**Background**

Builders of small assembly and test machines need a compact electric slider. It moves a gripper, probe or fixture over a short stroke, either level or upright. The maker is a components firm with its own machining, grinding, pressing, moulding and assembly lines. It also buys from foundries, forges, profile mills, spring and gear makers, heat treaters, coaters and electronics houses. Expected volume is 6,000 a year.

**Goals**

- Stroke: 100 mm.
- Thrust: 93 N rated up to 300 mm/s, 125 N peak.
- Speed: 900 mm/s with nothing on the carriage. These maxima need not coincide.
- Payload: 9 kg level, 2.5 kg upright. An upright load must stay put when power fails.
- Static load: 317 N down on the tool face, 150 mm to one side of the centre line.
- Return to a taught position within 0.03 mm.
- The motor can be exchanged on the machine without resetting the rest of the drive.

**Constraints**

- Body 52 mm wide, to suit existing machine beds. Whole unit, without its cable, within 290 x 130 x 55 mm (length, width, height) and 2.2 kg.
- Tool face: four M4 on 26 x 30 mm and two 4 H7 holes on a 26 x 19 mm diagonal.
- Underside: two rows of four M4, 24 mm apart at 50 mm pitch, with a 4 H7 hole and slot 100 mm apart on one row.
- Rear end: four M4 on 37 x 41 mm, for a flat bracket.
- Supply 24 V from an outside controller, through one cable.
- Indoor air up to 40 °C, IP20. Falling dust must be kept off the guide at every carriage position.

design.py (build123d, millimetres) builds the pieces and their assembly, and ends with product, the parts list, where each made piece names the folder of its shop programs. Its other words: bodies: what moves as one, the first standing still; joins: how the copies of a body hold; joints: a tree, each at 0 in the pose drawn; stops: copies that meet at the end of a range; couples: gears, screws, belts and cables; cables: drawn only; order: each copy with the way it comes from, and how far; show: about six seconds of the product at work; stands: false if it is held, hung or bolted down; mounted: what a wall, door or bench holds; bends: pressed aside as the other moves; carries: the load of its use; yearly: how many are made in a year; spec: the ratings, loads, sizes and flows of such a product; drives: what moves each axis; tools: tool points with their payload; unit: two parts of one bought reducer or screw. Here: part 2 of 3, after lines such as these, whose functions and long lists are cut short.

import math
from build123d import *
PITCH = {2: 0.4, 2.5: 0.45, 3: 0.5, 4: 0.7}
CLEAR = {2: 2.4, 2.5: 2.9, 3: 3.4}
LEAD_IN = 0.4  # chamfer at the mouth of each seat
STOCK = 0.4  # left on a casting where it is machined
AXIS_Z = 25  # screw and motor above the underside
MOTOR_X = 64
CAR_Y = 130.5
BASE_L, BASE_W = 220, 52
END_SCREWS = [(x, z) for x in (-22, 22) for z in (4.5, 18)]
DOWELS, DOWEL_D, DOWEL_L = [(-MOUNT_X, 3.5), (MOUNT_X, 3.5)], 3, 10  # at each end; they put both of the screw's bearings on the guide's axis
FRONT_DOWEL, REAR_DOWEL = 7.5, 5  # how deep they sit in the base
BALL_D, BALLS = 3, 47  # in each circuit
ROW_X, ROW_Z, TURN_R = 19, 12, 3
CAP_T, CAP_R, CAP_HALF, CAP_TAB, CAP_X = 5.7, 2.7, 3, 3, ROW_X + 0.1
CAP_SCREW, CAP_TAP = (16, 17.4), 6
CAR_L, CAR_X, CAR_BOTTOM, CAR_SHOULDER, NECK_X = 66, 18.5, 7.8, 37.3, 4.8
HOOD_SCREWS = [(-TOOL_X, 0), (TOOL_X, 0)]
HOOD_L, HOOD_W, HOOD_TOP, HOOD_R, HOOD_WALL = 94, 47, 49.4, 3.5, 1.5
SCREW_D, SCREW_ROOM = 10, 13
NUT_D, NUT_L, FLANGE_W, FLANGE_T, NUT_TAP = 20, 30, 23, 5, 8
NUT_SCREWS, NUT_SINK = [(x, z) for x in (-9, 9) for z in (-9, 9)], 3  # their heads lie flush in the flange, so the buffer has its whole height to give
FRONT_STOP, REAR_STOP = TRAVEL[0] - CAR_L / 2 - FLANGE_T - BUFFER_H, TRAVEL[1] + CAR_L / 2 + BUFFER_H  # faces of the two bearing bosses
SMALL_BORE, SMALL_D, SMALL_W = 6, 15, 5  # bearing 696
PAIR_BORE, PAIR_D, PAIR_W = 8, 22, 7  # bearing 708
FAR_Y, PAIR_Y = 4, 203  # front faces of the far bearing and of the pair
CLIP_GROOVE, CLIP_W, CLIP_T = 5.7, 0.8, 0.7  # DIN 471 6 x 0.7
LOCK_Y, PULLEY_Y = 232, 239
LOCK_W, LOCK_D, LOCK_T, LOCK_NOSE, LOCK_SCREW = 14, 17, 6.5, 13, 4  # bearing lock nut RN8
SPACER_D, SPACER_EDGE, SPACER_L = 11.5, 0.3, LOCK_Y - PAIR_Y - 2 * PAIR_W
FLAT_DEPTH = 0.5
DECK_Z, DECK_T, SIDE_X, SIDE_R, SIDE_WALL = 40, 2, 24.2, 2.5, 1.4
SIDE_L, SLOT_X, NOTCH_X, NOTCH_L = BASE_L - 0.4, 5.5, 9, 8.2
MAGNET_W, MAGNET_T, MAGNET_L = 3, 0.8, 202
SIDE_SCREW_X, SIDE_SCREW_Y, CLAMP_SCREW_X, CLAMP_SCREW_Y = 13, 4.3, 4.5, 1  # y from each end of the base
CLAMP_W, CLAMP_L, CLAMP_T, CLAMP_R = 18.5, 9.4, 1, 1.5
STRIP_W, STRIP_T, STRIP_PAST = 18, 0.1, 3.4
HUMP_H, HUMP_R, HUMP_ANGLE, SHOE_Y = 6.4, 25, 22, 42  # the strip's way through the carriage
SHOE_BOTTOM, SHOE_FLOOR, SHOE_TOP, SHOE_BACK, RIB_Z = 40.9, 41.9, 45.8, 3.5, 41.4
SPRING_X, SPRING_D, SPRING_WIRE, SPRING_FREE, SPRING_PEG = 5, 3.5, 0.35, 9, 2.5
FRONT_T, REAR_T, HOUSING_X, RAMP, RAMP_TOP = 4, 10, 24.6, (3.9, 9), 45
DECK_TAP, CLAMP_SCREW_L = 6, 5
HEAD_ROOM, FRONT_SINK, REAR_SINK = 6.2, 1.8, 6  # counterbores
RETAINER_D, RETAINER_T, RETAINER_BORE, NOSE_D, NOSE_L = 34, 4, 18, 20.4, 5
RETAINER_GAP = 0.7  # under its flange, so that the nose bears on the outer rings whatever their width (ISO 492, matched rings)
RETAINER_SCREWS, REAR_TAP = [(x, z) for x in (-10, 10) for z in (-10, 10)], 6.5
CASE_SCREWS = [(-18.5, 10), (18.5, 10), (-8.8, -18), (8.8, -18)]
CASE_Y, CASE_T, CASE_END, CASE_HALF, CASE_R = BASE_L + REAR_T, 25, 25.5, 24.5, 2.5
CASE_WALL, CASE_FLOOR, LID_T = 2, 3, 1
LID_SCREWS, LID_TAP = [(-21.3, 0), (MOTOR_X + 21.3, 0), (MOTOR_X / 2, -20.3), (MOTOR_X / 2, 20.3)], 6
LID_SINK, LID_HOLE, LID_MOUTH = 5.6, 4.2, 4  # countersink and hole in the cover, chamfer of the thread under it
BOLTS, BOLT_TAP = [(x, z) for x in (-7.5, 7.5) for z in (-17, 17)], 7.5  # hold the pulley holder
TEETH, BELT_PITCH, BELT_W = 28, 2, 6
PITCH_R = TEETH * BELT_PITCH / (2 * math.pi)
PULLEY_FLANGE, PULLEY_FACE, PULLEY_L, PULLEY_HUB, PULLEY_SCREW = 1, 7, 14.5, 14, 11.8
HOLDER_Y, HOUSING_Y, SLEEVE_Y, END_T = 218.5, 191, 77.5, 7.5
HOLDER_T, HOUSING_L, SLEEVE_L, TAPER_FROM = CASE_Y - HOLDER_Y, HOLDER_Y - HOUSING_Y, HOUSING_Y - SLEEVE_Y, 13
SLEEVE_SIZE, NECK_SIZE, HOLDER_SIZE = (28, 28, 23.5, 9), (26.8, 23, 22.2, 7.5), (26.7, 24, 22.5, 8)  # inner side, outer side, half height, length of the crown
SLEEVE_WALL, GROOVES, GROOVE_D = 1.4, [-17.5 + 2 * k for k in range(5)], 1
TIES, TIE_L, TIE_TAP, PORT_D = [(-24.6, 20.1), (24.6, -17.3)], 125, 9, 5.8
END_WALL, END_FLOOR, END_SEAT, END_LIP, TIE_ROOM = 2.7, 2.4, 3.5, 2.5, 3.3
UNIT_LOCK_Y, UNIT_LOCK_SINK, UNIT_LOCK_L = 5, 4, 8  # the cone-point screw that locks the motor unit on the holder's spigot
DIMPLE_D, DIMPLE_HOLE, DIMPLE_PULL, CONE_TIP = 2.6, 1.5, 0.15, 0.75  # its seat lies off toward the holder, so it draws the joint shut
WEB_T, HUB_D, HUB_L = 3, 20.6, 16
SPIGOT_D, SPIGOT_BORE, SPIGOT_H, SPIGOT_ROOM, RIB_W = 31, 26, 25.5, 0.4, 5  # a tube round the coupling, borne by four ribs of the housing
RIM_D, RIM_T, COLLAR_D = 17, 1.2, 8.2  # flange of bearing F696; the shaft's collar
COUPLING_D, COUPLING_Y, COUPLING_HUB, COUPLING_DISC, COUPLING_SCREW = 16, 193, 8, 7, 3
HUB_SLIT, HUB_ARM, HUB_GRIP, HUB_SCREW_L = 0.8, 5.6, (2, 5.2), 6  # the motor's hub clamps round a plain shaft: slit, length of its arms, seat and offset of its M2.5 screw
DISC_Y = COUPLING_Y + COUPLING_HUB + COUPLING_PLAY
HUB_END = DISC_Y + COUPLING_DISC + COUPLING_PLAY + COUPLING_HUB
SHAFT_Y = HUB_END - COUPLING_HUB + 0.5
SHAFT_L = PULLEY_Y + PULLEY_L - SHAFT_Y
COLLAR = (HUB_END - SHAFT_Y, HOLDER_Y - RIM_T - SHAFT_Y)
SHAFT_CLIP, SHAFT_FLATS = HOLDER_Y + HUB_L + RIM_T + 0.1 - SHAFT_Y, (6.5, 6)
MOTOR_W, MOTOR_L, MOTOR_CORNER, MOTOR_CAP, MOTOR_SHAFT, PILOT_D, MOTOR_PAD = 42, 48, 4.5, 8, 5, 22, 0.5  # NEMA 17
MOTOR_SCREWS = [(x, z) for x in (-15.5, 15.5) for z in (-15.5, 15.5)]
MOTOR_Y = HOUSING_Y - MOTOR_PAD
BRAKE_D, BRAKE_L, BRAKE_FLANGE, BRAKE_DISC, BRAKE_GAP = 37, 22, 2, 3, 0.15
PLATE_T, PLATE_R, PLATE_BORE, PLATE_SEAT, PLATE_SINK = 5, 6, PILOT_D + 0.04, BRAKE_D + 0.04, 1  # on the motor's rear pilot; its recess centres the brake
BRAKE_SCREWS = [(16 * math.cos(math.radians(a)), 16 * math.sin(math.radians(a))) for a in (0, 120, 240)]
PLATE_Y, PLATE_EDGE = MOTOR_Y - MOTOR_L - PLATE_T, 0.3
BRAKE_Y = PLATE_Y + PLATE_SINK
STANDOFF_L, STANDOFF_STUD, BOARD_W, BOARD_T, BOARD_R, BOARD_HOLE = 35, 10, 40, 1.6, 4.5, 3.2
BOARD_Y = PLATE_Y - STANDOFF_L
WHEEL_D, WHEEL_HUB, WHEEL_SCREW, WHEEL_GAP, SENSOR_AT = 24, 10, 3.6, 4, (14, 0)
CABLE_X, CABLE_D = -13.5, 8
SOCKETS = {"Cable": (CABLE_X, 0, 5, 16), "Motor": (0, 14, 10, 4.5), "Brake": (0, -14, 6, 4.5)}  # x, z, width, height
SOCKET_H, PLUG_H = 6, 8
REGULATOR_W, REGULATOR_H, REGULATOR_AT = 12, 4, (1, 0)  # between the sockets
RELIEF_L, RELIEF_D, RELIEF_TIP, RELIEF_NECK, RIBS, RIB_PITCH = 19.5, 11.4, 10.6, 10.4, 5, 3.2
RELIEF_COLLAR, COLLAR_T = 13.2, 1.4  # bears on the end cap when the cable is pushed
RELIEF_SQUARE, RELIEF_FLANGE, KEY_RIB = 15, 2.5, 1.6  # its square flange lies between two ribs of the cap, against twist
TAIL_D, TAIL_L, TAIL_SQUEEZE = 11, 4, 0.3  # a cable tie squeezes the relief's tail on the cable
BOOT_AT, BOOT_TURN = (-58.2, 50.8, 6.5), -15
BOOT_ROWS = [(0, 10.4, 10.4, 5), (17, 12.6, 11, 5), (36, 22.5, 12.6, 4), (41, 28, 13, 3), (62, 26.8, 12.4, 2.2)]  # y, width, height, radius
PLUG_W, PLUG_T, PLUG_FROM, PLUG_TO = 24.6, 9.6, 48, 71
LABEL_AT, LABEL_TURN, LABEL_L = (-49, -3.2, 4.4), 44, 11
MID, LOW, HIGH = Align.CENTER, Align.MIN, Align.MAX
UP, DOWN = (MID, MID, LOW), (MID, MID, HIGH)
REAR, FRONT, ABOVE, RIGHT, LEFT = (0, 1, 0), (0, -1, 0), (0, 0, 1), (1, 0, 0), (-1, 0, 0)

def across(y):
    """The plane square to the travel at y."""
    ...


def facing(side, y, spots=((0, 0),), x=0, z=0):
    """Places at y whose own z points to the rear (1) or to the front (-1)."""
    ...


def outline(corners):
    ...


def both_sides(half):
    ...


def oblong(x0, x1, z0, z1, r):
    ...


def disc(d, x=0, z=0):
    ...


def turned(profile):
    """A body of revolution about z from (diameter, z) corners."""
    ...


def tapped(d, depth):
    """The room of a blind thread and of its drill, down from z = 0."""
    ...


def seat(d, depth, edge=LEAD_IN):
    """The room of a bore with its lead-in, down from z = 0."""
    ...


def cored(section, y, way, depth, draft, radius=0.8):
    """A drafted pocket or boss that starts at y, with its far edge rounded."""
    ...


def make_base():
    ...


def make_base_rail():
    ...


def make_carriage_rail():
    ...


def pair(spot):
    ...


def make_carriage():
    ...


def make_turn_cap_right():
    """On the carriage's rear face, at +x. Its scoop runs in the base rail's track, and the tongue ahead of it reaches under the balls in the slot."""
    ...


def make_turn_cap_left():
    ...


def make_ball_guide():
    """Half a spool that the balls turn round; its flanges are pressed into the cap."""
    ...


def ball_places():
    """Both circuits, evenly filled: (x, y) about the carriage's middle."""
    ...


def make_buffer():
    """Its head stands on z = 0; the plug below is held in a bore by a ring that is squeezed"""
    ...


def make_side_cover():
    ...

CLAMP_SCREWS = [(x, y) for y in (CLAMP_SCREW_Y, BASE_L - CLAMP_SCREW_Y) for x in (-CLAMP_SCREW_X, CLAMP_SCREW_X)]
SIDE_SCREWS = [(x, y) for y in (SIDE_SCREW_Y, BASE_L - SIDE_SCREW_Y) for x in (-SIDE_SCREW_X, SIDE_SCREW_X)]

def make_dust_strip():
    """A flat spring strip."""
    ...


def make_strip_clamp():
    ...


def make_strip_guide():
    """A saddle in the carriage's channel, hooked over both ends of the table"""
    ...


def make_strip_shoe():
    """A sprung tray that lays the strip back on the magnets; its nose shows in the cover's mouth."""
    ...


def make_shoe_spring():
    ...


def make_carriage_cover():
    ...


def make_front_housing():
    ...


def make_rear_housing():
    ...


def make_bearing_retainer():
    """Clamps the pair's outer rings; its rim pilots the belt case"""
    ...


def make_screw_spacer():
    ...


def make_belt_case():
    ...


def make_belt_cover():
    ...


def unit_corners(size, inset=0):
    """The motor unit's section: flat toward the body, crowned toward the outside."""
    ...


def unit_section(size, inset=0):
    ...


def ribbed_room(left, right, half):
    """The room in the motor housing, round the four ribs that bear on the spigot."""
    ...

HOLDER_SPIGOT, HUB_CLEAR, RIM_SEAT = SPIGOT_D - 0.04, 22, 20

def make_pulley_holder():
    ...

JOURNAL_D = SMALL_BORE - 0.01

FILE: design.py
def make_pulley_shaft():
    """Carries the belt's pull in two bearings"""
    d, c = JOURNAL_D, LEAD_IN
    with BuildPart() as shaft:
        add(turned([(0, 0), (d - 2 * c, 0), (d, c), (d, COLLAR[0]), (COLLAR_D, COLLAR[0]), (COLLAR_D, COLLAR[1]), (d, COLLAR[1]), (d, SHAFT_CLIP), (CLIP_GROOVE, SHAFT_CLIP),
                    (CLIP_GROOVE, SHAFT_CLIP + CLIP_W), (d, SHAFT_CLIP + CLIP_W), (d, SHAFT_L - c), (d - 2 * c, SHAFT_L), (0, SHAFT_L)]))
        for z, length in ((0, SHAFT_FLATS[0]), (SHAFT_L - SHAFT_FLATS[1], SHAFT_FLATS[1])):
            with Locations((0, FLAT_DEPTH - SMALL_BORE / 2, z)):
                Box(d, d, length, align=(MID, HIGH, LOW), mode=Mode.SUBTRACT)
    return shaft.part


def cast_motor_housing():
    front, pad, lip = HOUSING_L + STOCK, MOTOR_PAD + STOCK, SLEEVE_SIZE[0] - SLEEVE_WALL - 0.25
    with BuildPart() as casting:
        loft([across(0) * unit_section(SLEEVE_SIZE), across(TAPER_FROM) * unit_section(SLEEVE_SIZE, 0.3), across(front) * unit_section(NECK_SIZE)], ruled=True)
        add(cored(oblong(-20, 20, -20, 20, 3), 0, FRONT, pad, 10, 0))
        for side in (-1, 1):  # lips that locate the sleeve
            add(cored(oblong(*sorted((side * (lip - 1.9), side * lip)), -10, 10, 0.8), 0, FRONT, 2.5, 6, 0))
        add(cored(ribbed_room(24.3, 20.2, 19.9), front, FRONT, front - WEB_T, 2), mode=Mode.SUBTRACT)
        add(cored(oblong(20.9, 24.3, -12, 15, 1.5), 0, REAR, 9, 3, 0.6), mode=Mode.SUBTRACT)
        add(cored(disc(PILOT_D - STOCK), WEB_T, FRONT, WEB_T + pad, 5, 0), mode=Mode.SUBTRACT)
    return casting.part


def make_motor_housing():
    with BuildPart() as housing:
        add(cast_motor_housing())
        split(bisect_by=across(HOUSING_L))
        extrude(across(-MOTOR_PAD) * oblong(-MOTOR_W / 2, MOTOR_W / 2, -MOTOR_W / 2, MOTOR_W / 2, 0), amount=1, dir=FRONT, mode=Mode.SUBTRACT)
        with Locations(*facing(-1, -MOTOR_PAD)):
            add(seat(PILOT_D + 0.04, WEB_T + MOTOR_PAD), mode=Mode.SUBTRACT)
        with Locations(*facing(1, HOUSING_L)):
            add(seat(SPIGOT_D, SPIGOT_H + SPIGOT_ROOM), mode=Mode.SUBTRACT)
        with Locations(*facing(-1, -MOTOR_PAD, MOTOR_SCREWS)):
            Hole(CLEAR[3] / 2, WEB_T + MOTOR_PAD)
        with Locations(*facing(-1, 0, TIES)):
            add(tapped(3, TIE_TAP), mode=Mode.SUBTRACT)
        with Locations((0, UNIT_LOCK_Y, SLEEVE_SIZE[2])):
            CounterSinkHole(1.5, UNIT_LOCK_SINK / 2, SPIGOT_D / 2, counter_sink_angle=90)
    return housing.part


def sleeve_section():
    half = SLEEVE_SIZE[2]
    with BuildSketch() as section:
        add(unit_section(SLEEVE_SIZE))
        add(unit_section(SLEEVE_SIZE, SLEEVE_WALL), mode=Mode.SUBTRACT)
        for x, z in TIES:  # open ports for the tie screws
            with Locations((x, z)):
                Circle(PORT_D / 2)
            with Locations(Location((x, z, 0), (0, 0, 135 if x > 0 else -45))):
                Rectangle(PORT_D / 2, PORT_D - 0.2, align=(HIGH, MID))
        add(unit_section(SLEEVE_SIZE), mode=Mode.INTERSECT)
        for x, z in TIES:
            with Locations(Location((x, z, 0), (0, 0, 135 if x > 0 else -45))):
                Circle(CLEAR[3] / 2, mode=Mode.SUBTRACT)
                Rectangle(PORT_D, 1.8, align=(LOW, MID), mode=Mode.SUBTRACT)
        with Locations(*[(x, side * (half + 0.15)) for x in GROOVES for side in (-1, 1)]):
            Circle(GROOVE_D / 2, mode=Mode.SUBTRACT)
    return section.sketch


def make_motor_sleeve():
    with BuildPart() as sleeve:
        extrude(across(0) * sleeve_section(), amount=SLEEVE_L, dir=REAR)
    return sleeve.part


def end_cap_room(grow=0):
    """The room in the end cap, which steps round the notches of the two tie screws."""
    (ax, az), (bx, bz), step = TIES[0], TIES[1], TIE_ROOM + 2 - grow
    left, knee, tip, _, low_knee, low_left = unit_corners(SLEEVE_SIZE, END_WALL - grow)
    return outline([(left[0], az - step, 1 + grow), (ax + step, az - step, 3 - grow), (ax + step, left[1], 1 + grow), knee, (*tip[:2], 1 + grow), (tip[0], bz + step, 1 + grow),
                    (bx - step, bz + step, 3 - grow), (bx - step, low_knee[1] + 0.8, 1 + grow), (10, low_knee[1], 20), (*low_left[:2], 1 + grow)])


def make_end_cap():
    (ax, az), (bx, bz) = TIES
    with BuildPart() as cap:
        add(cored(unit_section(SLEEVE_SIZE), 0, FRONT, END_T, 2, 1))
        add(cored(end_cap_room(1.05), 0, REAR, END_LIP, 1, 0))
        add(cored(end_cap_room(), END_LIP, FRONT, END_LIP + END_T - END_FLOOR, 1, 0.6), mode=Mode.SUBTRACT)
        for notch in (oblong(ax - 10, ax + TIE_ROOM, az - TIE_ROOM, az + 10, 2.5), oblong(bx - TIE_ROOM, bx + 10, bz - 10, bz + TIE_ROOM, 2.5)):
            add(cored(notch, -END_T, REAR, END_T - END_SEAT, 2, 0.35), mode=Mode.SUBTRACT)
        for side in (-1, 1):
            rib = oblong(CABLE_X - RELIEF_SQUARE / 2, CABLE_X + RELIEF_SQUARE / 2, *sorted((side * RELIEF_SQUARE / 2, side * (RELIEF_SQUARE / 2 + KEY_RIB))), 0.6)
            add(cored(rib, END_FLOOR - END_T, REAR, RELIEF_FLANGE, 1, 0.4))
        with Locations(*facing(-1, -END_SEAT, TIES)):
            Cylinder(CLEAR[3] / 2, END_SEAT, align=DOWN, mode=Mode.SUBTRACT)
        with Locations(*facing(-1, -END_T, x=CABLE_X)):
            Cylinder(RELIEF_NECK / 2, END_FLOOR, align=DOWN, mode=Mode.SUBTRACT)
    return cap.part


def motor_section():
    w, c = MOTOR_W / 2, MOTOR_W / 2 - MOTOR_CORNER
    return both_sides([(c, -w, 1), (w, -c, 1), (w, c, 1), (c, w, 1)])


def make_brake_plate():
    """Centres the brake on the motor's rear pilot, and takes its three screws"""
    with BuildPart() as plate:
        with BuildSketch():
            add(oblong(-MOTOR_W / 2, MOTOR_W / 2, -MOTOR_W / 2, MOTOR_W / 2, PLATE_R))
            with Locations(*MOTOR_SCREWS):
                Circle(CLEAR[3] / 2, mode=Mode.SUBTRACT)
            with Locations(*BRAKE_SCREWS):
                Circle(1.25, mode=Mode.SUBTRACT)
        extrude(amount=PLATE_T)
        with Locations((0, 0, PLATE_T)):
            add(seat(PLATE_SEAT, PLATE_SINK, PLATE_EDGE), mode=Mode.SUBTRACT)
        with Locations(Rot(180, 0, 0)):
            add(seat(PLATE_BORE, PLATE_T, PLATE_EDGE), mode=Mode.SUBTRACT)
    return plate.part


def make_encoder_board():
    with BuildPart() as board:
        with BuildSketch():
            RectangleRounded(BOARD_W, BOARD_W, BOARD_R)
            with Locations(*MOTOR_SCREWS):
                Circle(BOARD_HOLE / 2, mode=Mode.SUBTRACT)
        extrude(amount=BOARD_T)
    return board.part


def make_strain_relief():
    """A ribbed sleeve on the cable, buttoned into the end cap; z = 0 is the cap's outer face."""
    flange = -END_FLOOR - RELIEF_FLANGE
    with BuildPart() as relief:
        add(turned([(CABLE_D, flange - TAIL_L), (TAIL_D, flange - TAIL_L), (TAIL_D, -END_FLOOR), (RELIEF_NECK, -END_FLOOR), (RELIEF_NECK, 0), (RELIEF_COLLAR, 0),
                    (RELIEF_COLLAR, COLLAR_T / 2), (RELIEF_D, COLLAR_T), (RELIEF_TIP, RELIEF_L - 0.4), (RELIEF_TIP - 0.8, RELIEF_L), (CABLE_D, RELIEF_L)]))
        with BuildSketch(Plane.XY.offset(flange)):
            RectangleRounded(RELIEF_SQUARE, RELIEF_SQUARE, 1)
            Circle(CABLE_D / 2, mode=Mode.SUBTRACT)
        extrude(amount=RELIEF_FLANGE)
        with Locations(*[(0, 0, RIB_PITCH * (k + 0.9)) for k in range(RIBS)]):
            add(turned([(9.8, -0.4), (12, -0.8), (12, 0.8), (9.8, 0.4)]), mode=Mode.SUBTRACT)
    return relief.part


def boot_body(rows):
    with BuildPart() as body:
        loft([across(y) * oblong(-w / 2, w / 2, -h / 2, h / 2, r) for y, w, h, r in rows], ruled=True)
    return body.part


BOOT_ROOM = [(0, CABLE_D, CABLE_D, 3.9), (17, 9.6, 8.2, 3.7), (36, 19, 9.2, 2.6), (42, PLUG_W - 0.9, PLUG_T - 0.6, 1.1), (BOOT_ROWS[-1][0], PLUG_W - 0.8, PLUG_T - 0.5, 1)]


def make_connector_boot():
    with BuildPart() as boot:
        add(boot_body(BOOT_ROWS))
        add(boot_body(BOOT_ROOM), mode=Mode.SUBTRACT)
    return boot.part


# ---------------------------------------------------------------- bought parts

def shank(d, length):
    return [(d, -length + 0.12 * d), (0.76 * d, -length), (0, -length)]


def hex_socket(part, key, top, depth):
    with BuildPart() as screw:
        add(part)
        with BuildSketch(Plane.XY.offset(top)):
            RegularPolygon(key / 2, 6, major_radius=False)
        extrude(amount=-depth, mode=Mode.SUBTRACT)
    return screw.part


def cross_recess(part, size, top):
    with BuildPart() as screw:
        add(part)
        for plane in (Plane.XZ, Plane.YZ):
            extrude(plane * outline(both_sides([(0.15 * size, top - 0.55 * size, 0), (0.55 * size, top, 0)])), amount=0.12 * size, both=True, mode=Mode.SUBTRACT)
    return screw.part


def make_cap_screw(d, length):  # ISO 4762
    head, key = {2.5: (4.5, 2), 3: (5.5, 2.5)}[d]
    return hex_socket(turned([(0, d), (0.9 * head, d), (head, 0.9 * d), (head, 0), (d, 0), *shank(d, length)]), key, d, 0.55 * d)


def domed_screw(d, length, head, height, rim, crown):
    with BuildPart() as screw:
        with BuildSketch(Plane.XZ):
            with BuildLine():
                Polyline((head / 2, rim), (head / 2, 0), (d / 2, 0), *[(u / 2, z) for u, z in shank(d, length)], (0, height), (crown / 2, height))
                RadiusArc((crown / 2, height), (head / 2, rim), 0.4 * head)
            make_face()
        revolve(axis=Axis.Z)
    return screw.part


def make_pan_screw(d, length):  # ISO 7045
    head = {2: 4, 3: 5.6}[d]
    return cross_recess(domed_screw(d, length, head, 0.8 * d, 0.36 * d, 0.58 * head), d, 0.8 * d)


def make_button_screw(length):  # ISO 7380 M3
    return hex_socket(domed_screw(3, length, 5.7, 1.65, 0.25, 2.4), 2, 1.65, 1)


def make_thin_screw(length):  # thin-head M3
    return cross_recess(turned([(0, 1.3), (4.5, 1.3), (5.4, 0.85), (5.4, 0), (3, 0), *shank(3, length)]), 2.7, 1.3)


SUNK_HEAD, SUNK_RIM = 5.5, 0.15


def make_sunk_screw(length):  # ISO 7046 M3
    return cross_recess(turned([(0, 0), (SUNK_HEAD, 0), (SUNK_HEAD, -SUNK_RIM), (3, -1.4), *shank(3, length)]), 3, 0)


def make_set_screw(length):  # ISO 4026 M3
    return hex_socket(turned([(0, 0), (3, 0), *shank(3, length)]), 1.5, 0, 1.5)


def make_cone_screw(length):  # ISO 4027 M3
    return hex_socket(turned([(0, 0), (3, 0), (3, (3 - CONE_TIP) / 2 - length), (CONE_TIP, -length), (0, -length)]), 1.5, 0, 2)


def make_ring(bore, outer, length):
    return turned([(bore, 0), (outer, 0), (outer, length), (bore, length)])


def make_outer_ring(bore, outer, width, rim=None):
    c = 0.3
    foot = [(rim, 0), (rim, RIM_T), (outer, RIM_T)] if rim else [(outer - 2 * c, 0), (outer, c)]
    return turned([(bore, 0), *foot, (outer, width - c), (outer - 2 * c, width), (bore, width)])


def make_dowel():
    return turned([(0, 0), (DOWEL_D - 0.6, 0), (DOWEL_D, 0.3), (DOWEL_D, DOWEL_L - 0.3), (DOWEL_D - 0.6, DOWEL_L), (0, DOWEL_L)])


def make_lock_nut():
    """Square, with a brass-padded set screw in one corner."""
    with BuildPart() as nut:
        Box(LOCK_W, LOCK_W, LOCK_T, align=UP)
        add(turned([(PAIR_BORE, 0), (LOCK_NOSE, 0), (LOCK_NOSE, 1), (LOCK_D, 1), (LOCK_D, LOCK_T), (PAIR_BORE, LOCK_T)]), mode=Mode.INTERSECT)
        with BuildSketch(Plane(origin=(0, 0, LOCK_SCREW), z_dir=(1, -1, 0)).offset(LOCK_D / 2)):
            RegularPolygon(0.75, 6, major_radius=False)
        extrude(amount=-2, mode=Mode.SUBTRACT)
    return nut.part


def make_circlip():  # DIN 471 6 x 0.7
    inner = CLIP_GROOVE / 2
    with BuildPart() as clip:
        with BuildSketch():
            with Locations((0, 0.25)):
                Circle(inner + 1.05)
            with Locations(*pair((1.95, -1.7))):
                Rectangle(2.4, 5, align=(MID, HIGH))
            Circle(inner + 2.7, mode=Mode.INTERSECT)
            Circle(inner, mode=Mode.SUBTRACT)
            Rectangle(1.5, 8, align=(MID, HIGH), mode=Mode.SUBTRACT)
            with Locations(*pair((1.95, -3.9))):
                Circle(0.6, mode=Mode.SUBTRACT)
        extrude(amount=CLIP_T)
    return clip.part


def make_ball():
    with BuildPart() as ball:
        Sphere(BALL_D / 2)
    return ball.part


def make_magnet_strip():
    with BuildPart() as magnet:
        Box(MAGNET_W, MAGNET_L, MAGNET_T, align=DOWN)
    return magnet.part


LOCK_THREAD = (LOCK_Y - 1.5, PULLEY_Y)


def make_ball_screw():
    """Along z, which is y in the product; the ball track is left out"""
    start, shoulder, end, d = FAR_Y - 3, FAR_Y + SMALL_W, PULLEY_Y + PULLEY_L, SMALL_BORE
    with BuildPart() as screw:
        add(turned([(0, start), (d - 1, start), (d, start + 0.5), (d, FAR_Y - CLIP_W), (CLIP_GROOVE, FAR_Y - CLIP_W), (CLIP_GROOVE, FAR_Y), (d, FAR_Y), (d, shoulder), (8.4, shoulder),
                    (SCREW_D, shoulder + 0.8), (SCREW_D, PAIR_Y), (PAIR_BORE, PAIR_Y), (PAIR_BORE, PULLEY_Y - 0.5), (PAIR_BORE - 1, PULLEY_Y), (d, PULLEY_Y), (d, end - 0.5), (d - 1, end), (0, end)]))
        with Locations((0, FLAT_DEPTH - d / 2, end)):
            Box(d, d, SHAFT_FLATS[1], align=(MID, HIGH, HIGH), mode=Mode.SUBTRACT)
    return screw.part


def make_ball_nut():
    """The flange bears at z = 0."""
    with BuildPart() as nut:
        Cylinder(NUT_D / 2, NUT_L, align=UP)
        chamfer(nut.edges().sort_by(Axis.Z)[-1], 0.6)
        with BuildSketch():
            RectangleRounded(FLANGE_W, FLANGE_W, 2.5)
            with Locations(*NUT_SCREWS):
                Circle(CLEAR[3] / 2, mode=Mode.SUBTRACT)
        extrude(amount=-FLANGE_T)
        with Locations(*[(x, y, -FLANGE_T) for x, y in NUT_SCREWS]):
            Cylinder(3, NUT_SINK, align=UP, mode=Mode.SUBTRACT)
        Hole(SCREW_D / 2 + 0.1)
    return nut.part


def make_pulley():
    """2 mm round-tooth pulley; the teeth lie toward z = 0, the hub beyond them."""
    tip, body = PITCH_R - 0.254, 2 * PULLEY_FLANGE + PULLEY_FACE
    groove = outline([(0.3, 0.8, 0), (-0.76, 0.5, 0.45), (-0.76, -0.5, 0.45), (0.3, -0.8, 0)])
    with BuildPart() as pulley:
        with BuildSketch():
            Circle(tip)
            with PolarLocations(tip, TEETH, start_angle=180 / TEETH):
                add(groove, mode=Mode.SUBTRACT)
        extrude(amount=body)
        with Locations((0, 0, 0), (0, 0, body - PULLEY_FLANGE)):
            Cylinder(10.5, PULLEY_FLANGE, align=UP)
        Cylinder(PULLEY_HUB / 2, PULLEY_L, align=UP)
        Hole(SMALL_BORE / 2 + 0.005)
        with Locations(Location((0, 0, PULLEY_SCREW), (90, 0, 0)), Location((0, 0, PULLEY_SCREW), (0, 90, 0))):
            Cylinder(1.5, PULLEY_HUB, align=UP, mode=Mode.SUBTRACT)
    return pulley.part


def belt_point(s, h):
    """s along the pitch line, clockwise from the top of the screw's pulley, and h outside it."""
    half, s = divmod(s, MOTOR_X + math.pi * PITCH_R)
    angle = max(s - MOTOR_X, 0) / PITCH_R
    x, y = min(s, MOTOR_X) + (PITCH_R + h) * math.sin(angle), (PITCH_R + h) * math.cos(angle)
    return (MOTOR_X - x, -y) if half else (x, y)


BELT_TEETH = TEETH + 2 * MOTOR_X // BELT_PITCH


def make_belt():
    tooth = [(-0.66, -0.254), (-0.46, -0.72), (-0.2, -0.96), (0.2, -0.96), (0.46, -0.72), (0.66, -0.254)]
    with BuildPart() as belt:
        with BuildSketch():
            with Locations((MOTOR_X / 2, 0)):
                SlotCenterToCenter(MOTOR_X, 2 * (PITCH_R + 0.38))
            Polygon(*[belt_point((k + 0.5) * BELT_PITCH + u, h) for k in range(BELT_TEETH) for u, h in tooth], align=None, mode=Mode.SUBTRACT)
        extrude(amount=BELT_W / 2, both=True)
    return belt.part


def make_coupling_hub(bore, turn, clamps=False):
    """A hub of the Oldham coupling, with its tenon beyond z = COUPLING_HUB and its set screw along y, or its clamp screw along x."""
    with BuildPart() as hub:
        Cylinder(COUPLING_D / 2, COUPLING_HUB + 2.5, align=UP)
        with Locations(Location((0, 0, COUPLING_HUB), (0, 0, turn))):
            with Locations(*pair((2 + COUPLING_D / 2, 0))):
                Box(COUPLING_D, COUPLING_D, 3, align=UP, mode=Mode.SUBTRACT)
        Cylinder(bore / 2 + (0 if clamps else 0.005), COUPLING_HUB, align=UP, mode=Mode.SUBTRACT)
        if clamps:
            seat_x, off = HUB_GRIP
            Box(HUB_SLIT, 2 * COUPLING_D, HUB_ARM, align=(MID, HIGH, LOW), mode=Mode.SUBTRACT)
            with Locations((0, 0, HUB_ARM)):  # frees the two arms
                Box(2 * COUPLING_D, 2 * COUPLING_D, HUB_SLIT, align=(MID, HIGH, LOW), mode=Mode.SUBTRACT)
            with Locations(Location((0, -off, COUPLING_SCREW), (0, 90, 0))):
                Cylinder(1.25, COUPLING_D, align=DOWN, mode=Mode.SUBTRACT)
                Cylinder(CLEAR[2.5] / 2, COUPLING_D, align=UP, mode=Mode.SUBTRACT)
            with Locations(Location((seat_x, -off, COUPLING_SCREW), (0, 90, 0))):
                Cylinder(2.5, COUPLING_D, align=UP, mode=Mode.SUBTRACT)
        else:
            with Locations(Location((0, 0, COUPLING_SCREW), (90, 0, 0))):
                Cylinder(1.5, COUPLING_D, align=UP, mode=Mode.SUBTRACT)
    return hub.part


def make_coupling_disc():
    with BuildPart() as slider:
        Cylinder(COUPLING_D / 2, COUPLING_DISC, align=UP)
        Box(4, COUPLING_D, 2.6, align=UP, mode=Mode.SUBTRACT)
        with Locations((0, 0, COUPLING_DISC)):
            Box(COUPLING_D, 4, 2.6, align=DOWN, mode=Mode.SUBTRACT)
    return slider.part


def make_motor_caps():
    """The motor's front face is z = 0 and its body lies below; both faces are piloted and tapped."""
    with BuildPart() as caps:
        for top in (0, MOTOR_CAP - MOTOR_L):
            extrude(Pos(0, 0, top) * outline(motor_section()), amount=-MOTOR_CAP)
        with Locations((0, 0, 0), (0, 0, -MOTOR_L - 2)):
            Cylinder(PILOT_D / 2, 2, align=UP)
        Hole(MOTOR_SHAFT / 2 + 0.03)
        with Locations(*[(x, y, z) for x, y in MOTOR_SCREWS for z in (0, -MOTOR_L)]):
            Cylinder(1.5, 11, mode=Mode.SUBTRACT)
    return caps.part


def make_motor_stator():
    with BuildPart() as stator:
        extrude(Pos(0, 0, -MOTOR_CAP) * outline(motor_section()), amount=2 * MOTOR_CAP - MOTOR_L)
        Hole(11.1)
    return stator.part


def flat_bore(play):
    """The motor shaft's section at its flats."""
    with BuildSketch() as shape:
        Circle(MOTOR_SHAFT / 2 + play)
        with Locations((0, FLAT_DEPTH - MOTOR_SHAFT / 2 - play)):
            Rectangle(MOTOR_SHAFT, MOTOR_SHAFT, align=(MID, HIGH), mode=Mode.SUBTRACT)
    return shape.sketch


def make_motor_rotor():
    with BuildPart() as rotor:
        with Locations((0, 0, -MOTOR_L / 2)):
            Cylinder(11, MOTOR_L - 2 * MOTOR_CAP - 0.2)
            Cylinder(MOTOR_SHAFT / 2, MOTOR_L + 4)
        Cylinder(MOTOR_SHAFT / 2, 10, align=UP)
        extrude(flat_bore(0), amount=BOARD_Y + WHEEL_GAP - 1 - MOTOR_Y)
    return rotor.part


def make_brake_body():
    """Flange, sleeves, armature and coil, up from the mounting face."""
    with BuildPart() as body:
        Cylinder(BRAKE_D / 2, BRAKE_L, align=UP)
        chamfer(body.edges().sort_by(Axis.Z)[-1], 0.4)
        with Locations((0, 0, BRAKE_FLANGE)):
            Cylinder(BRAKE_D, BRAKE_DISC + 2 * BRAKE_GAP, align=UP, mode=Mode.SUBTRACT)
        with Locations(*BRAKE_SCREWS):
            Cylinder(2.1, BRAKE_L / 2, align=UP)
            Hole(CLEAR[2.5] / 2)
        Hole(5.5)
    return body.part


def make_brake_rotor():
    with BuildPart() as rotor:
        Cylinder(12.5, BRAKE_DISC, align=UP)
        Cylinder(5, 8, align=UP)
        extrude(flat_bore(0.01), amount=8, mode=Mode.SUBTRACT)
    return rotor.part


def make_code_wheel():
    with BuildPart() as wheel:
        Cylinder(WHEEL_D / 2, 0.4, align=UP)
        Cylinder(WHEEL_HUB / 2, 6.5, align=UP)
        Hole(MOTOR_SHAFT / 2 + 0.005)
        with Locations(Location((0, 0, WHEEL_SCREW), (90, 0, 0))):
            Cylinder(1.5, WHEEL_HUB, align=UP, mode=Mode.SUBTRACT)
    return wheel.part


def make_encoder_sensor():
    """A fork that reads the wheel's rim; it stands on z = 0 and opens to -x."""
    with BuildPart() as sensor:
        Box(10, 13, 8.5, align=UP)
        with Locations((-1, 0, WHEEL_GAP - 0.6)):
            Box(5, 13, 1.6, align=(HIGH, MID, LOW), mode=Mode.SUBTRACT)
    return sensor.part


def make_regulator():
    with BuildPart() as regulator:
        Box(REGULATOR_W, REGULATOR_W, REGULATOR_H, align=UP)
    return regulator.part


def make_standoff():
    with BuildPart() as standoff:
        with BuildSketch():
            RegularPolygon(2.5, 6, major_radius=False)
        extrude(amount=STANDOFF_L)
        Cylinder(1.5, STANDOFF_STUD, align=DOWN)
        with Locations((0, 0, STANDOFF_L)):
            Hole(1.5, 6)
    return standoff.part


def make_socket(name):
    _, _, w, h = SOCKETS[name]
    with BuildPart() as socket:
        Box(w, h, SOCKET_H, align=UP)
        add(make_plug(name, 0), mode=Mode.SUBTRACT)
    return socket.part


def make_plug(name, grip=0.04):
    _, _, w, h = SOCKETS[name]
    with BuildPart() as plug:
        with Locations((0, 0, PLUG_H)):
            Box(w - 1.2 + grip, h - 1.2 + grip, PLUG_H - 1.5, align=DOWN)
            with Locations((w / 4, 0) if w < h else (0, h / 4)):  # key
                Box(w / 2 if w < h else 2, 2 if w < h else h / 2, PLUG_H - 1.5, align=DOWN)
    return plug.part


def make_cable_tie():
    inner = TAIL_D / 2 - TAIL_SQUEEZE
    with BuildPart() as strap:
        Cylinder(inner + 1, 2.5, align=UP)
        with Locations((-inner, 0, 0)):
            Box(3.6, 4.4, 3.6, align=(HIGH, MID, LOW))
        Hole(inner)
    return strap.part


def make_connector():
    with BuildPart() as housing:
        extrude(across(PLUG_FROM) * oblong(-PLUG_W / 2, PLUG_W / 2, -PLUG_T / 2, PLUG_T / 2, 1), amount=PLUG_TO - PLUG_FROM, dir=REAR)
        extrude(across(PLUG_FROM) * oblong(-PLUG_W / 2 - 0.3, PLUG_W / 2 + 0.3, -PLUG_T / 2 - 0.3, PLUG_T / 2 + 0.3, 1.3), amount=1.5, dir=REAR)  # rib that the boot is stretched over
        with BuildSketch(across(PLUG_TO)):  # keyed mouth
            Rectangle(PLUG_W - 2.4, PLUG_T - 3.2)
            with Locations((0, 1)):
                Rectangle(5, PLUG_T - 3.6)
            with GridLocations(2, 2, 10, 2):
                Rectangle(0.5, 0.5, mode=Mode.SUBTRACT)
        extrude(amount=7, mode=Mode.SUBTRACT)
    return housing.part


# ---------------------------------------------------------------- assembly

def on_screw(y, side=1, spots=((0, 0),)):
    return facing(side, y, spots, 0, AXIS_Z)


def on_motor(y, side=1, spots=((0, 0),)):
    return facing(side, y, spots, MOTOR_X, AXIS_Z)


HALF_TURN = Rot(0, 0, 180)
CAR, MIDDLE, BOOT = Pos(0, CAR_Y, 0), Pos(0, BASE_L / 2, 0), Location(BOOT_AT, (0, 0, BOOT_TURN))
REAR_FACE, FRONT_FACE = CAR * Pos(0, CAR_L / 2, 0), CAR * HALF_TURN * Pos(0, CAR_L / 2, 0)
NUT_Y, TOP_Y, CAP_Y = CAR_Y - CAR_L / 2, BOARD_Y - BOARD_T, SLEEVE_Y - END_T
TAIL_Y = CAP_Y + END_FLOOR + RELIEF_FLANGE + TAIL_L
SET_L = 4
ON_FLAT = SMALL_BORE / 2 - FLAT_DEPTH + SET_L
IN_DIMPLE = (HOLDER_SPIGOT - DIMPLE_D + CONE_TIP) / 2 + DIMPLE_PULL + UNIT_LOCK_L
IN_LID = LID_T + SUNK_RIM - (LID_SINK - SUNK_HEAD) / 2

if __name__ == "__main__":
    base_rail, carriage_rail, ball, ball_guide, buffer = make_base_rail(), make_carriage_rail(), make_ball(), make_ball_guide(), make_buffer()
    cap_right, cap_left, side_cover, magnet, clamp = make_turn_cap_right(), make_turn_cap_left(), make_side_cover(), make_magnet_strip(), make_strip_clamp()
    shoe, spring, pulley, circlip, dowel, standoff = make_strip_shoe(), make_shoe_spring(), make_pulley(), make_circlip(), make_dowel(), make_standoff()
    pair_inner, pair_outer = make_ring(PAIR_BORE, 12.5, PAIR_W), make_outer_ring(13, PAIR_D, PAIR_W)
    small_inner, flanged_outer = make_ring(SMALL_BORE, 8.9, SMALL_W), make_outer_ring(9.4, SMALL_D, SMALL_W, RIM_D)
    cap_m3x8, cap_m3x10, brake_screw, lid_screw = make_cap_screw(3, 8), make_cap_screw(3, 10), make_cap_screw(2.5, 25), make_sunk_screw(6)
    pan_m2, pan_m3, tie, hood_screw, set_screw = make_pan_screw(2, 8), make_pan_screw(3, 6), make_pan_screw(3, TIE_L), make_sunk_screw(8), make_set_screw(SET_L)
    thin_m3, clamp_screw, button_m3x8, washer = make_thin_screw(6), make_thin_screw(CLAMP_SCREW_L), make_button_screw(8), make_ring(3.2, 7, 0.5)
    pulley_bearings = on_motor(HOLDER_Y - RIM_T) + on_motor(HOLDER_Y + HUB_L + RIM_T, -1)
    socket_at = {name: on_motor(TOP_Y, -1, [size[:2]])[0] for name, size in SOCKETS.items()}
    assembly = Compound(children=[
        Location() * make_base(),  # Base-1
        *[MIDDLE * turn * Pos(ROW_X, 0, ROW_Z) * base_rail for turn in (Rot(), HALF_TURN)],  # Base rail
        CAR * make_carriage(),  # Carriage-1
        *[CAR * turn * Pos(ROW_X, 0, ROW_Z) * HALF_TURN * carriage_rail for turn in (Rot(), HALF_TURN)],  # Carriage rail
        *[face * cap_right for face in (REAR_FACE, FRONT_FACE)],  # Turn cap right
        *[face * cap_left for face in (REAR_FACE, FRONT_FACE)],  # Turn cap left
        *[face * Pos(side * (ROW_X - TURN_R), 0, ROW_Z) * ball_guide for face in (REAR_FACE, FRONT_FACE) for side in (1, -1)],  # Ball guide
        *[face * place * pan_m2 for face in (REAR_FACE, FRONT_FACE) for place in facing(1, CAP_TAB, pair(CAP_SCREW))],  # Turn cap screw
        *[CAR * Pos(x, y, ROW_Z) * ball for x, y in ball_places()],  # Ball
        on_screw(0)[0] * make_ball_screw(),  # Ball screw-1
        on_screw(NUT_Y)[0] * make_ball_nut(),  # Ball nut-1
        *[place * cap_m3x8 for place in on_screw(NUT_Y - FLANGE_T + NUT_SINK, -1, NUT_SCREWS)],  # Nut screw
        on_screw(FRONT_STOP)[0] * buffer,  # Buffer-1
        on_screw(NUT_Y + CAR_L)[0] * buffer,  # Buffer-2
        Location() * make_front_housing(),  # Front housing-1
        *[place * button_m3x8 for place in facing(-1, FRONT_SINK - FRONT_T, END_SCREWS)],  # Front screw
        on_screw(FAR_Y)[0] * small_inner,  # Far bearing inner-1
        on_screw(FAR_Y)[0] * make_outer_ring(9.4, SMALL_D, SMALL_W),  # Far bearing outer-1
        on_screw(FAR_Y, -1)[0] * circlip,  # Circlip-1
        Pos(0, BASE_L, 0) * make_rear_housing(),  # Rear housing-1
        *[place * dowel for place in facing(1, BASE_L - REAR_DOWEL, DOWELS) + facing(-1, FRONT_DOWEL, DOWELS)],  # Dowel
        *[place * cap_m3x10 for place in facing(1, CASE_Y - REAR_SINK, END_SCREWS)],  # Rear screw
        *[on_screw(PAIR_Y + k * PAIR_W)[0] * pair_inner for k in (0, 1)],  # Thrust bearing inner
        *[on_screw(PAIR_Y + k * PAIR_W)[0] * pair_outer for k in (0, 1)],  # Thrust bearing outer
        on_screw(LOCK_Y - SPACER_L)[0] * make_screw_spacer(),  # Screw spacer-1
        on_screw(LOCK_Y)[0] * make_lock_nut(),  # Lock nut-1
        on_screw(CASE_Y + RETAINER_GAP)[0] * make_bearing_retainer(),  # Bearing retainer-1
        *[place * cap_m3x10 for place in on_screw(CASE_Y + RETAINER_GAP + RETAINER_T, 1, RETAINER_SCREWS)],  # Retainer screw
        Pos(0, CASE_Y, AXIS_Z) * make_belt_case(),  # Belt case-1
        *[place * cap_m3x8 for place in on_screw(CASE_Y + CASE_FLOOR, 1, CASE_SCREWS)],  # Case screw
        *[place * pulley for place in on_screw(PULLEY_Y) + on_motor(PULLEY_Y)],  # Pulley
        *[Pos(x, PULLEY_Y + PULLEY_SCREW, AXIS_Z) * Rot(0, turn, 0) * Pos(0, 0, out) * set_screw for x in (0, MOTOR_X) for turn, out in ((0, ON_FLAT), (90, ON_FLAT + FLAT_DEPTH))],  # Pulley set screw
        on_screw(PULLEY_Y + PULLEY_FLANGE + PULLEY_FACE / 2)[0] * make_belt(),  # Belt-1
        on_screw(CASE_Y + CASE_T)[0] * make_belt_cover(),  # Belt cover-1
        *[place * lid_screw for place in on_screw(CASE_Y + CASE_T + IN_LID, 1, LID_SCREWS)],  # Belt cover screw
        Pos(MOTOR_X, HOLDER_Y, AXIS_Z) * make_pulley_holder(),  # Pulley holder-1
        *[place * small_inner for place in pulley_bearings],  # Pulley bearing inner
        *[place * flanged_outer for place in pulley_bearings],  # Pulley bearing outer
        on_motor(SHAFT_Y)[0] * make_pulley_shaft(),  # Pulley shaft-1
        on_motor(SHAFT_Y + SHAFT_CLIP)[0] * circlip,  # Circlip-2
        *[place * washer for place in on_motor(CASE_Y + CASE_FLOOR, 1, BOLTS)],  # Tension washer
        *[place * cap_m3x10 for place in on_motor(CASE_Y + CASE_FLOOR + 0.5, 1, BOLTS)],  # Tension bolt
        on_motor(COUPLING_Y)[0] * make_coupling_hub(MOTOR_SHAFT, 0, True),  # Coupling motor hub-1
        on_motor(DISC_Y)[0] * make_coupling_disc(),  # Coupling disc-1
        on_motor(HUB_END, -1)[0] * HALF_TURN * make_coupling_hub(SMALL_BORE, 90),  # Coupling pulley hub-1
        Pos(MOTOR_X + HUB_GRIP[0], COUPLING_Y + COUPLING_SCREW, AXIS_Z + HUB_GRIP[1]) * Rot(0, 90, 0) * make_cap_screw(2.5, HUB_SCREW_L),  # Coupling clamp screw-1
        Pos(MOTOR_X, HUB_END - COUPLING_SCREW, AXIS_Z + ON_FLAT) * set_screw,  # Coupling set screw-1
        Pos(MOTOR_X, HOUSING_Y, AXIS_Z) * make_motor_housing(),  # Motor housing-1
        Pos(MOTOR_X, HOUSING_Y + UNIT_LOCK_Y, AXIS_Z + IN_DIMPLE) * make_cone_screw(UNIT_LOCK_L),  # Motor lock screw-1
        on_motor(MOTOR_Y)[0] * make_motor_caps(),  # Motor caps-1
        on_motor(MOTOR_Y)[0] * make_motor_stator(),  # Motor stator-1
        on_motor(MOTOR_Y)[0] * make_motor_rotor(),  # Motor rotor-1
        *[place * cap_m3x8 for place in on_motor(HOUSING_Y + WEB_T, 1, MOTOR_SCREWS)],  # Motor screw
        on_motor(PLATE_Y + PLATE_T, -1)[0] * make_brake_plate(),  # Brake plate-1

        on_motor(BRAKE_Y, -1)[0] * make_brake_body(),  # Brake body-1
        on_motor(BRAKE_Y - BRAKE_FLANGE - BRAKE_GAP, -1)[0] * HALF_TURN * make_brake_rotor(),  # Brake rotor-1
        *[place * brake_screw for place in on_motor(BRAKE_Y - BRAKE_L, -1, BRAKE_SCREWS)],  # Brake screw
        *[place * standoff for place in on_motor(PLATE_Y, -1, MOTOR_SCREWS)],  # Standoff
        on_motor(BOARD_Y + WHEEL_GAP)[0] * make_code_wheel(),  # Code wheel-1
        Pos(MOTOR_X, BOARD_Y + WHEEL_GAP + WHEEL_SCREW, AXIS_Z + MOTOR_SHAFT / 2 - FLAT_DEPTH + 3) * make_set_screw(3),  # Wheel set screw-1
        on_motor(BOARD_Y, -1)[0] * make_encoder_board(),  # Encoder board-1
        on_motor(BOARD_Y, 1, [SENSOR_AT])[0] * make_encoder_sensor(),  # Encoder sensor-1
        on_motor(TOP_Y, -1, [REGULATOR_AT])[0] * make_regulator(),  # Regulator-1
        *[place * pan_m3 for place in on_motor(TOP_Y, -1, MOTOR_SCREWS)],  # Board screw
        socket_at["Cable"] * make_socket("Cable"),  # Cable socket-1
        socket_at["Cable"] * make_plug("Cable"),  # Cable plug-1
        socket_at["Motor"] * make_socket("Motor"),  # Motor socket-1
        socket_at["Motor"] * make_plug("Motor"),  # Motor plug-1
        socket_at["Brake"] * make_socket("Brake"),  # Brake socket-1
        socket_at["Brake"] * make_plug("Brake"),  # Brake plug-1
        Pos(MOTOR_X, SLEEVE_Y, AXIS_Z) * make_motor_sleeve(),  # Motor sleeve-1
        Pos(MOTOR_X, SLEEVE_Y, AXIS_Z) * make_end_cap(),  # End cap-1
        *[place * tie for place in on_motor(SLEEVE_Y - END_SEAT, -1, TIES)],  # Tie screw
        on_motor(CAP_Y, -1, [(CABLE_X, 0)])[0] * make_strain_relief(),  # Strain relief-1
        on_motor(TAIL_Y - TAIL_L + 0.5, 1, [(CABLE_X, 0)])[0] * make_cable_tie(),  # Cable tie-1
        BOOT * make_connector_boot(),  # Connector boot-1
        BOOT * make_connector(),  # Connector-1
        Location(LABEL_AT, (0, 0, LABEL_TURN)) * facing(1, -LABEL_L / 2)[0] * make_ring(CABLE_D, CABLE_D + 0.8, LABEL_L),  # Cable label-1
        *[MIDDLE * turn * side_cover for turn in (Rot(), HALF_TURN)],  # Side cover
        *[MIDDLE * turn * Pos(SLOT_X + 0.1 + MAGNET_W / 2, 0, DECK_Z) * magnet for turn in (Rot(), HALF_TURN)],  # Magnet strip
        *[Pos(x, y, DECK_Z) * thin_m3 for x, y in SIDE_SCREWS],  # Side cover screw
        CAR * make_strip_guide(),  # Strip guide-1
        CAR * make_dust_strip(),  # Dust strip-1
        *[Pos(0, y, DECK_Z + STRIP_T) * clamp for y in (CLAMP_SCREW_Y, BASE_L - CLAMP_SCREW_Y)],  # Strip clamp
        *[Pos(x, y, DECK_Z + STRIP_T + CLAMP_T) * clamp_screw for x, y in CLAMP_SCREWS],  # Clamp screw
        *[CAR * turn * Pos(0, SHOE_Y, 0) * shoe for turn in (Rot(), HALF_TURN)],  # Strip shoe
        *[CAR * Pos(x, y, SHOE_FLOOR) * spring for y in (SHOE_Y, -SHOE_Y) for x in (-SPRING_X, SPRING_X)],  # Shoe spring
        CAR * make_carriage_cover(),  # Carriage cover-1
        *[CAR * Pos(x, y, HOOD_TOP) * hood_screw for x, y in HOOD_SCREWS],  # Carriage cover screw
    ])


# ---------------------------------------------------------------- product

def copies(name, last, first=1):
    return [f"{name}-{k}" for k in range(first, last + 1)]


def made(name, material, finish, **more):
    return {name: {"folder": name.lower().replace(" ", "_"), "material": material, "finish": finish, **more}}


def bought(name, material, finish, grams, threads=(), **more):
    return {"bought": name, "material": material, "finish": finish, "grams": grams, **({"threads": list(threads)} if threads else {}), **more}


def thread(male, d, start, end, pitch=None):
    return {"male": male, "d": d, "pitch": pitch or PITCH[d], "from": list(start), "to": list(end)}


def put(names, way=None, travel=None, **more):
    return {"put": [names] if isinstance(names, str) else names, **({"from": list(way), "travel": travel} if way else {}), **more}


def group(name, *steps):
    return {"group": name, "steps": list(steps)}


def way_out(x, y):
    """A ball's moves from its place, round the nearer turn and out through the open side of the carriage's track."""
    side, end, hub, steps = math.copysign(1, x), math.copysign(1, y), ROW_X - TURN_R, 8
    angle = math.atan2(max(abs(y) - CAR_L / 2, 0), abs(x) - hub)
    turn = [(hub + TURN_R * math.cos(a), CAR_L / 2 + TURN_R * math.sin(a)) for k in range(steps, -1, -1) if (a := math.pi * k / steps) <= angle]
    points = [(abs(x), abs(y)), *turn, (ROW_X, CAR_L / 2 - BALL_D), (ROW_X + 2 * BALL_D, CAR_L / 2 - BALL_D)]
    return [[side * (x1 - x0), end * (y1 - y0), 0] for (x0, y0), (x1, y1) in zip(points, points[1:])]


def fed_balls():
    """Return bores and turns are filled through the open tracks, the farthest ball first; then the tracks."""
    balls = {f"Ball-{k + 1}": place for k, place in enumerate(ball_places())}
    hidden = sorted((name for name, (x, y) in balls.items() if abs(x) < ROW_X), key=lambda name: [abs(v) for v in balls[name]])
    return [*[put(name, path=way_out(*balls[name])) for name in hidden],
            *[put(name, RIGHT if x > 0 else LEFT, 2 * BALL_D) for name, (x, y) in balls.items() if name not in hidden]]


def wire(d, finish, *points):
    return {"d": d, "finish": finish, "through": [["frame", list(at), list(way)] for at, way in points]}


def in_unit(x, y, z):
    return (MOTOR_X + x, y, AXIS_Z + z)


def lead(name, start, z, dx, finish, d):
    """A lead from the motor's or brake's inner side, along the sleeve's wall and round the board's edge into its plug."""
    (x0, y0), (x, plug_z), lane = start, SOCKETS[name][:2], -24.6
    return wire(d, finish, (in_unit(x0, y0, z), (-1, 0, 0)), (in_unit(lane, y0 - 5, z), FRONT), (in_unit(lane, TOP_Y - PLUG_H, z), FRONT),
                (in_unit((lane + x + dx) / 2, TOP_Y - PLUG_H - 9 - dx / 2, (z + plug_z) / 2), (1, 0, (plug_z - z) / 24)), (in_unit(x + dx, TOP_Y - PLUG_H, plug_z), REAR))


def core_pair(k, finish):
    """One of the cable's seven pairs, from the jacket's end to its row of the plug; the loop lets the end cap come 50 mm away."""
    d, row, end = 1.6, 6 - 2 * k, TOP_Y - PLUG_H
    u, v = (0, 0) if k == 3 else (d * math.cos(math.radians(60 * (k - k // 4))), d * math.sin(math.radians(60 * (k - k // 4))))
    y = (TAIL_Y + end) / 2 - u
    return wire(d, finish, (in_unit(CABLE_X + u, TAIL_Y, v), REAR), (in_unit(-5, y - 1.2, 3 + v), (1, 0.1, 0.45)), (in_unit(10, y - 0.6, 8 + v), RIGHT), (in_unit(18 + v, y, 0), (0, 0, -1)),
                (in_unit(10, y + 0.3, -8 - v), LEFT), (in_unit(-4, y + 0.6, row / 2 - 3), (-1, 0.1, 0.4)), (in_unit(CABLE_X, end, row), REAR))


def heading(turn):
    return (-math.sin(math.radians(turn)), math.cos(math.radians(turn)), 0)


def on_label(along):
    return tuple(p + along * w for p, w in zip(LABEL_AT, heading(LABEL_TURN)))


def in_boot(along):
    return tuple(p + along * w for p, w in zip(BOOT_AT, heading(BOOT_TURN)))


PAINT, ANODISED, BRIGHT, BLACK = "#474b63 paint", "aluminium", "stainless steel", "blackened steel"
BALL_SCREW = "rolled ball screw and nut 10 x 12, grade C10, counterbored square flange, ends machined to order"
MOTOR = "NEMA 17 hybrid stepper motor 42 x 48, front shaft 5 plain, cut to 10, rear shaft 5 with flat, cut to 37, both faces piloted and tapped, 24 V, 2 A a phase, 0.55 N m"
BRAKE = "spring-applied brake 0.24 N m, 24 V 5 W, bore 5, 37 x 22"
COUPLING = "Oldham coupling 16 x 23, clamping hub bore 5, set-screw hub bore 6, 0.7 N m"
THRUST, FLANGED = "angular contact ball bearing 708, 8 x 22 x 7, matched pair", "flanged ball bearing F696ZZ, 6 x 15 x 5"
HUB_THREAD = [thread(False, 3, (0, -SMALL_BORE / 2, COUPLING_SCREW), (0, -COUPLING_D / 2, COUPLING_SCREW))]
CAP_GUIDES = {"Turn cap right-1": "Ball guide-1", "Turn cap left-1": "Ball guide-2", "Turn cap right-2": "Ball guide-3", "Turn cap left-2": "Ball guide-4"}
PLUGS = {"Cable": "JST PHD 14-way, 3 A", "Motor": "JST PH 4-way, 2 A", "Brake": "JST PH 2-way, 2 A"}

product = {
    "name": "Electric linear slider, 52 mm body, 100 mm stroke, folded stepper motor with brake",
    "yearly": 6000,
    "pieces": {
        **made("Base", "aluminium 6063-T6", ANODISED),
        **made("Base rail", "bearing steel 100Cr6", "ground steel"),
        **made("Carriage", "aluminium 6063-T6", ANODISED),
        **made("Carriage rail", "bearing steel 100Cr6", "ground steel"),
        **made("Turn cap right", "acetal (POM)", "black plastic"),
        **made("Turn cap left", "acetal (POM)", "black plastic"),
        **made("Ball guide", "acetal (POM)", "white plastic"),
        **made("Buffer", "TPU", "orange rubber"),
        **made("Front housing", "aluminium A380", PAINT),
        **made("Rear housing", "aluminium A380", PAINT),
        **made("Bearing retainer", "aluminium 6061-T6", "aluminium"),
        **made("Screw spacer", "stainless steel 303", BRIGHT),
        **made("Belt case", "aluminium A380", PAINT),
        **made("Belt cover", "stainless steel 304", BRIGHT),
        **made("Pulley holder", "aluminium A380", PAINT),
        **made("Pulley shaft", "stainless steel 303", BRIGHT),
        **made("Motor housing", "aluminium A380", PAINT),
        **made("Motor sleeve", "aluminium 6063-T6", ANODISED),
        **made("End cap", "PC-ABS", "#474b63 plastic"),
        **made("Brake plate", "mild steel S235", "zinc steel"),
        **made("Encoder board", "FR4", "green plastic"),
        **made("Strain relief", "rubber CR", "black rubber"),
        **made("Connector boot", "rubber CR", "black rubber"),
        **made("Side cover", "aluminium 6063-T6", ANODISED),
        **made("Dust strip", "stainless spring steel 301", "#77787a steel", flexible=True),
        **made("Strip clamp", "stainless steel 304", BRIGHT),
        **made("Strip guide", "acetal (POM)", "white plastic"),
        **made("Strip shoe", "acetal (POM)", "black plastic"),
        **made("Shoe spring", "stainless steel 304", BRIGHT),
        **made("Carriage cover", "ABS", "#a3a8b8 plastic"),
        "Ball": {"bought": "BALL 3"},
        "Ball screw": bought(BALL_SCREW, "bearing steel", "bright steel", 125, [thread(True, PAIR_BORE, (0, 0, LOCK_THREAD[0]), (0, 0, LOCK_THREAD[1]), 1)]),
        "Ball nut": bought(BALL_SCREW, "bearing steel", "grey steel", 65),
        "Far bearing inner": {"bought": "BEARING 696"},
        "Far bearing outer": {"bought": "BEARING 696"},
        "Thrust bearing inner": bought(THRUST, "bearing steel", "ground steel", 4),
        "Thrust bearing outer": bought(THRUST, "bearing steel", "ground steel", 8),
        "Pulley bearing inner": bought(FLANGED, "bearing steel", "ground steel", 1.3),
        "Pulley bearing outer": bought(FLANGED, "bearing steel", "ground steel", 3),
        "Circlip": bought("shaft circlip DIN 471 6 x 0.7, groove 5.7 x 0.8", "spring steel", "blackened spring steel", 0.14, flexible=True),
        "Lock nut": bought("bearing lock nut RN8, M8 x 1, 14 square x 6.5, with its set screw and brass pad", "steel C45", BLACK, 6, [thread(False, PAIR_BORE, (0, 0, 0), (0, 0, LOCK_T), 1)]),
        "Dowel": {"bought": "ISO2338 3x10"},
        "Pulley": bought("timing pulley GT2, 28 teeth, 6 mm belt, bore 6", "aluminium 6061", "aluminium", 7,
                         [thread(False, 3, (0, -SMALL_BORE / 2, PULLEY_SCREW), (0, -PULLEY_HUB / 2, PULLEY_SCREW)), thread(False, 3, (SMALL_BORE / 2, 0, PULLEY_SCREW), (PULLEY_HUB / 2, 0, PULLEY_SCREW))]),
        "Belt": bought("timing belt round-tooth 2 mm, 6 wide, endless, 184 long, 92 teeth", "rubber", "black rubber", 1.4, flexible=True),
        "Coupling motor hub": bought(COUPLING, "aluminium 6061", "aluminium", 4, [thread(False, 2.5, (-HUB_SLIT / 2, -HUB_GRIP[1], COUPLING_SCREW), (-6, -HUB_GRIP[1], COUPLING_SCREW))]),
        "Coupling disc": bought(COUPLING, "acetal", "black plastic", 1.5),
        "Coupling pulley hub": bought(COUPLING, "aluminium 6061", "aluminium", 4, HUB_THREAD),
        "Motor caps": bought(MOTOR, "die-cast aluminium", "aluminium", 55, [thread(False, 3, (x, y, z), (x, y, z + deep)) for x, y in MOTOR_SCREWS for z, deep in ((0, -5.5), (-MOTOR_L, 5.5))]),
        "Motor stator": bought(MOTOR, "laminated steel", "black paint", 225),
        "Motor rotor": bought(MOTOR, "laminated steel", "ground steel", 90),
        "Brake body": bought(BRAKE, "mild steel S235", "zinc steel", 125),
        "Brake rotor": bought(BRAKE, "steel hub, disc with linings", "black linings", 8),
        "Code wheel": bought("optical code wheel 24, 200 lines, on a set-screw hub, bore 5", "aluminium", "aluminium", 1.5, [thread(False, 3, (0, -MOTOR_SHAFT / 2, WHEEL_SCREW), (0, -WHEEL_HUB / 2, WHEEL_SCREW))]),
        "Encoder sensor": bought("slotted optical encoder module, two channels, 200 lines, 5 V 20 mA", "PC", "black plastic", 1.5),
        "Regulator": bought("switching regulator module, 24 V to 5 V, 0.3 A, surface-mounted, 12 x 12 x 4", "FR4", "black plastic", 1.2),
        "Standoff": bought(f"male-female hexagon standoff M3 x {STANDOFF_L} + {STANDOFF_STUD}, 5 across flats, brass", "brass", "brass", 6,
                           [thread(True, 3, (0, 0, 0), (0, 0, -STANDOFF_STUD)), thread(False, 3, (0, 0, STANDOFF_L), (0, 0, STANDOFF_L - 6))]),
        **{f"{name} socket": bought(f"board header {kind}", "PA6", "white plastic", 0.4) for name, kind in PLUGS.items()},
        **{f"{name} plug": bought(f"crimp plug {kind}", "PA6", "white plastic", 0.4) for name, kind in PLUGS.items()},
        "Connector": bought("wire-to-wire connector, 20-way, 2 mm pitch, keyed, 3 A", "PA6", "black plastic", 5),
        "Cable tie": bought("cable tie 2.5 wide, 80 N", "PA6", "white plastic", 0.2, flexible=True),
        "Cable label": bought("wrap-round cable marker, 11 wide", "PVC", "white plastic", 0.1),
        "Magnet strip": bought("rubber magnet strip 3 x 0.8, self-adhesive", "rubber", "black rubber", 1.8),
        "Turn cap screw": {"bought": "ISO7045 M2x8"},
        "Front screw": {"bought": "ISO7380 M3x8", "finish": BLACK},
        **{name: {"bought": "ISO4762 M3x10", "finish": BLACK} for name in ("Rear screw", "Retainer screw", "Tension bolt")},
        **{name: {"bought": "ISO4762 M3x8", "finish": BLACK} for name in ("Nut screw", "Case screw", "Motor screw")},
        **{name: bought(f"thin-head cross-recess screw M3 x {length}", "stainless steel 304", BRIGHT, 0.5, [thread(True, 3, (0, 0, 0), (0, 0, -length))])
           for name, length in (("Side cover screw", 6), ("Clamp screw", CLAMP_SCREW_L))},
        "Board screw": {"bought": "ISO7045 M3x6"},
        **{name: {"bought": "ISO4026 M3x4", "finish": BLACK} for name in ("Pulley set screw", "Coupling set screw")},
        "Wheel set screw": {"bought": "ISO4026 M3x3", "finish": BLACK},
        "Motor lock screw": bought(f"cone-point socket set screw ISO 4027 M3 x {UNIT_LOCK_L}", "stainless steel 304", BRIGHT, 0.3, [thread(True, 3, (0, 0, 0), (0, 0, (3 - CONE_TIP) / 2 - UNIT_LOCK_L))]),
        "Tension washer": {"bought": "ISO7089 M3"},
        "Brake screw": {"bought": "ISO4762 M2.5x25", "finish": BLACK},
        "Coupling clamp screw": {"bought": f"ISO4762 M2.5x{HUB_SCREW_L}", "finish": BLACK},
        "Tie screw": bought(f"pan-head cross-recess tie bolt M3 x {TIE_L}, thread 20", "stainless steel 304", BRIGHT, 7, [thread(True, 3, (0, 0, 20 - TIE_L), (0, 0, -TIE_L))]),
        **{name: bought(f"countersunk cross-recess screw ISO 7046 M3 x {length}", "stainless steel 304", BRIGHT, 0.45, [thread(True, 3, (0, 0, -1.4), (0, 0, -length))])
           for name, length in (("Carriage cover screw", 8), ("Belt cover screw", 6))},
    },
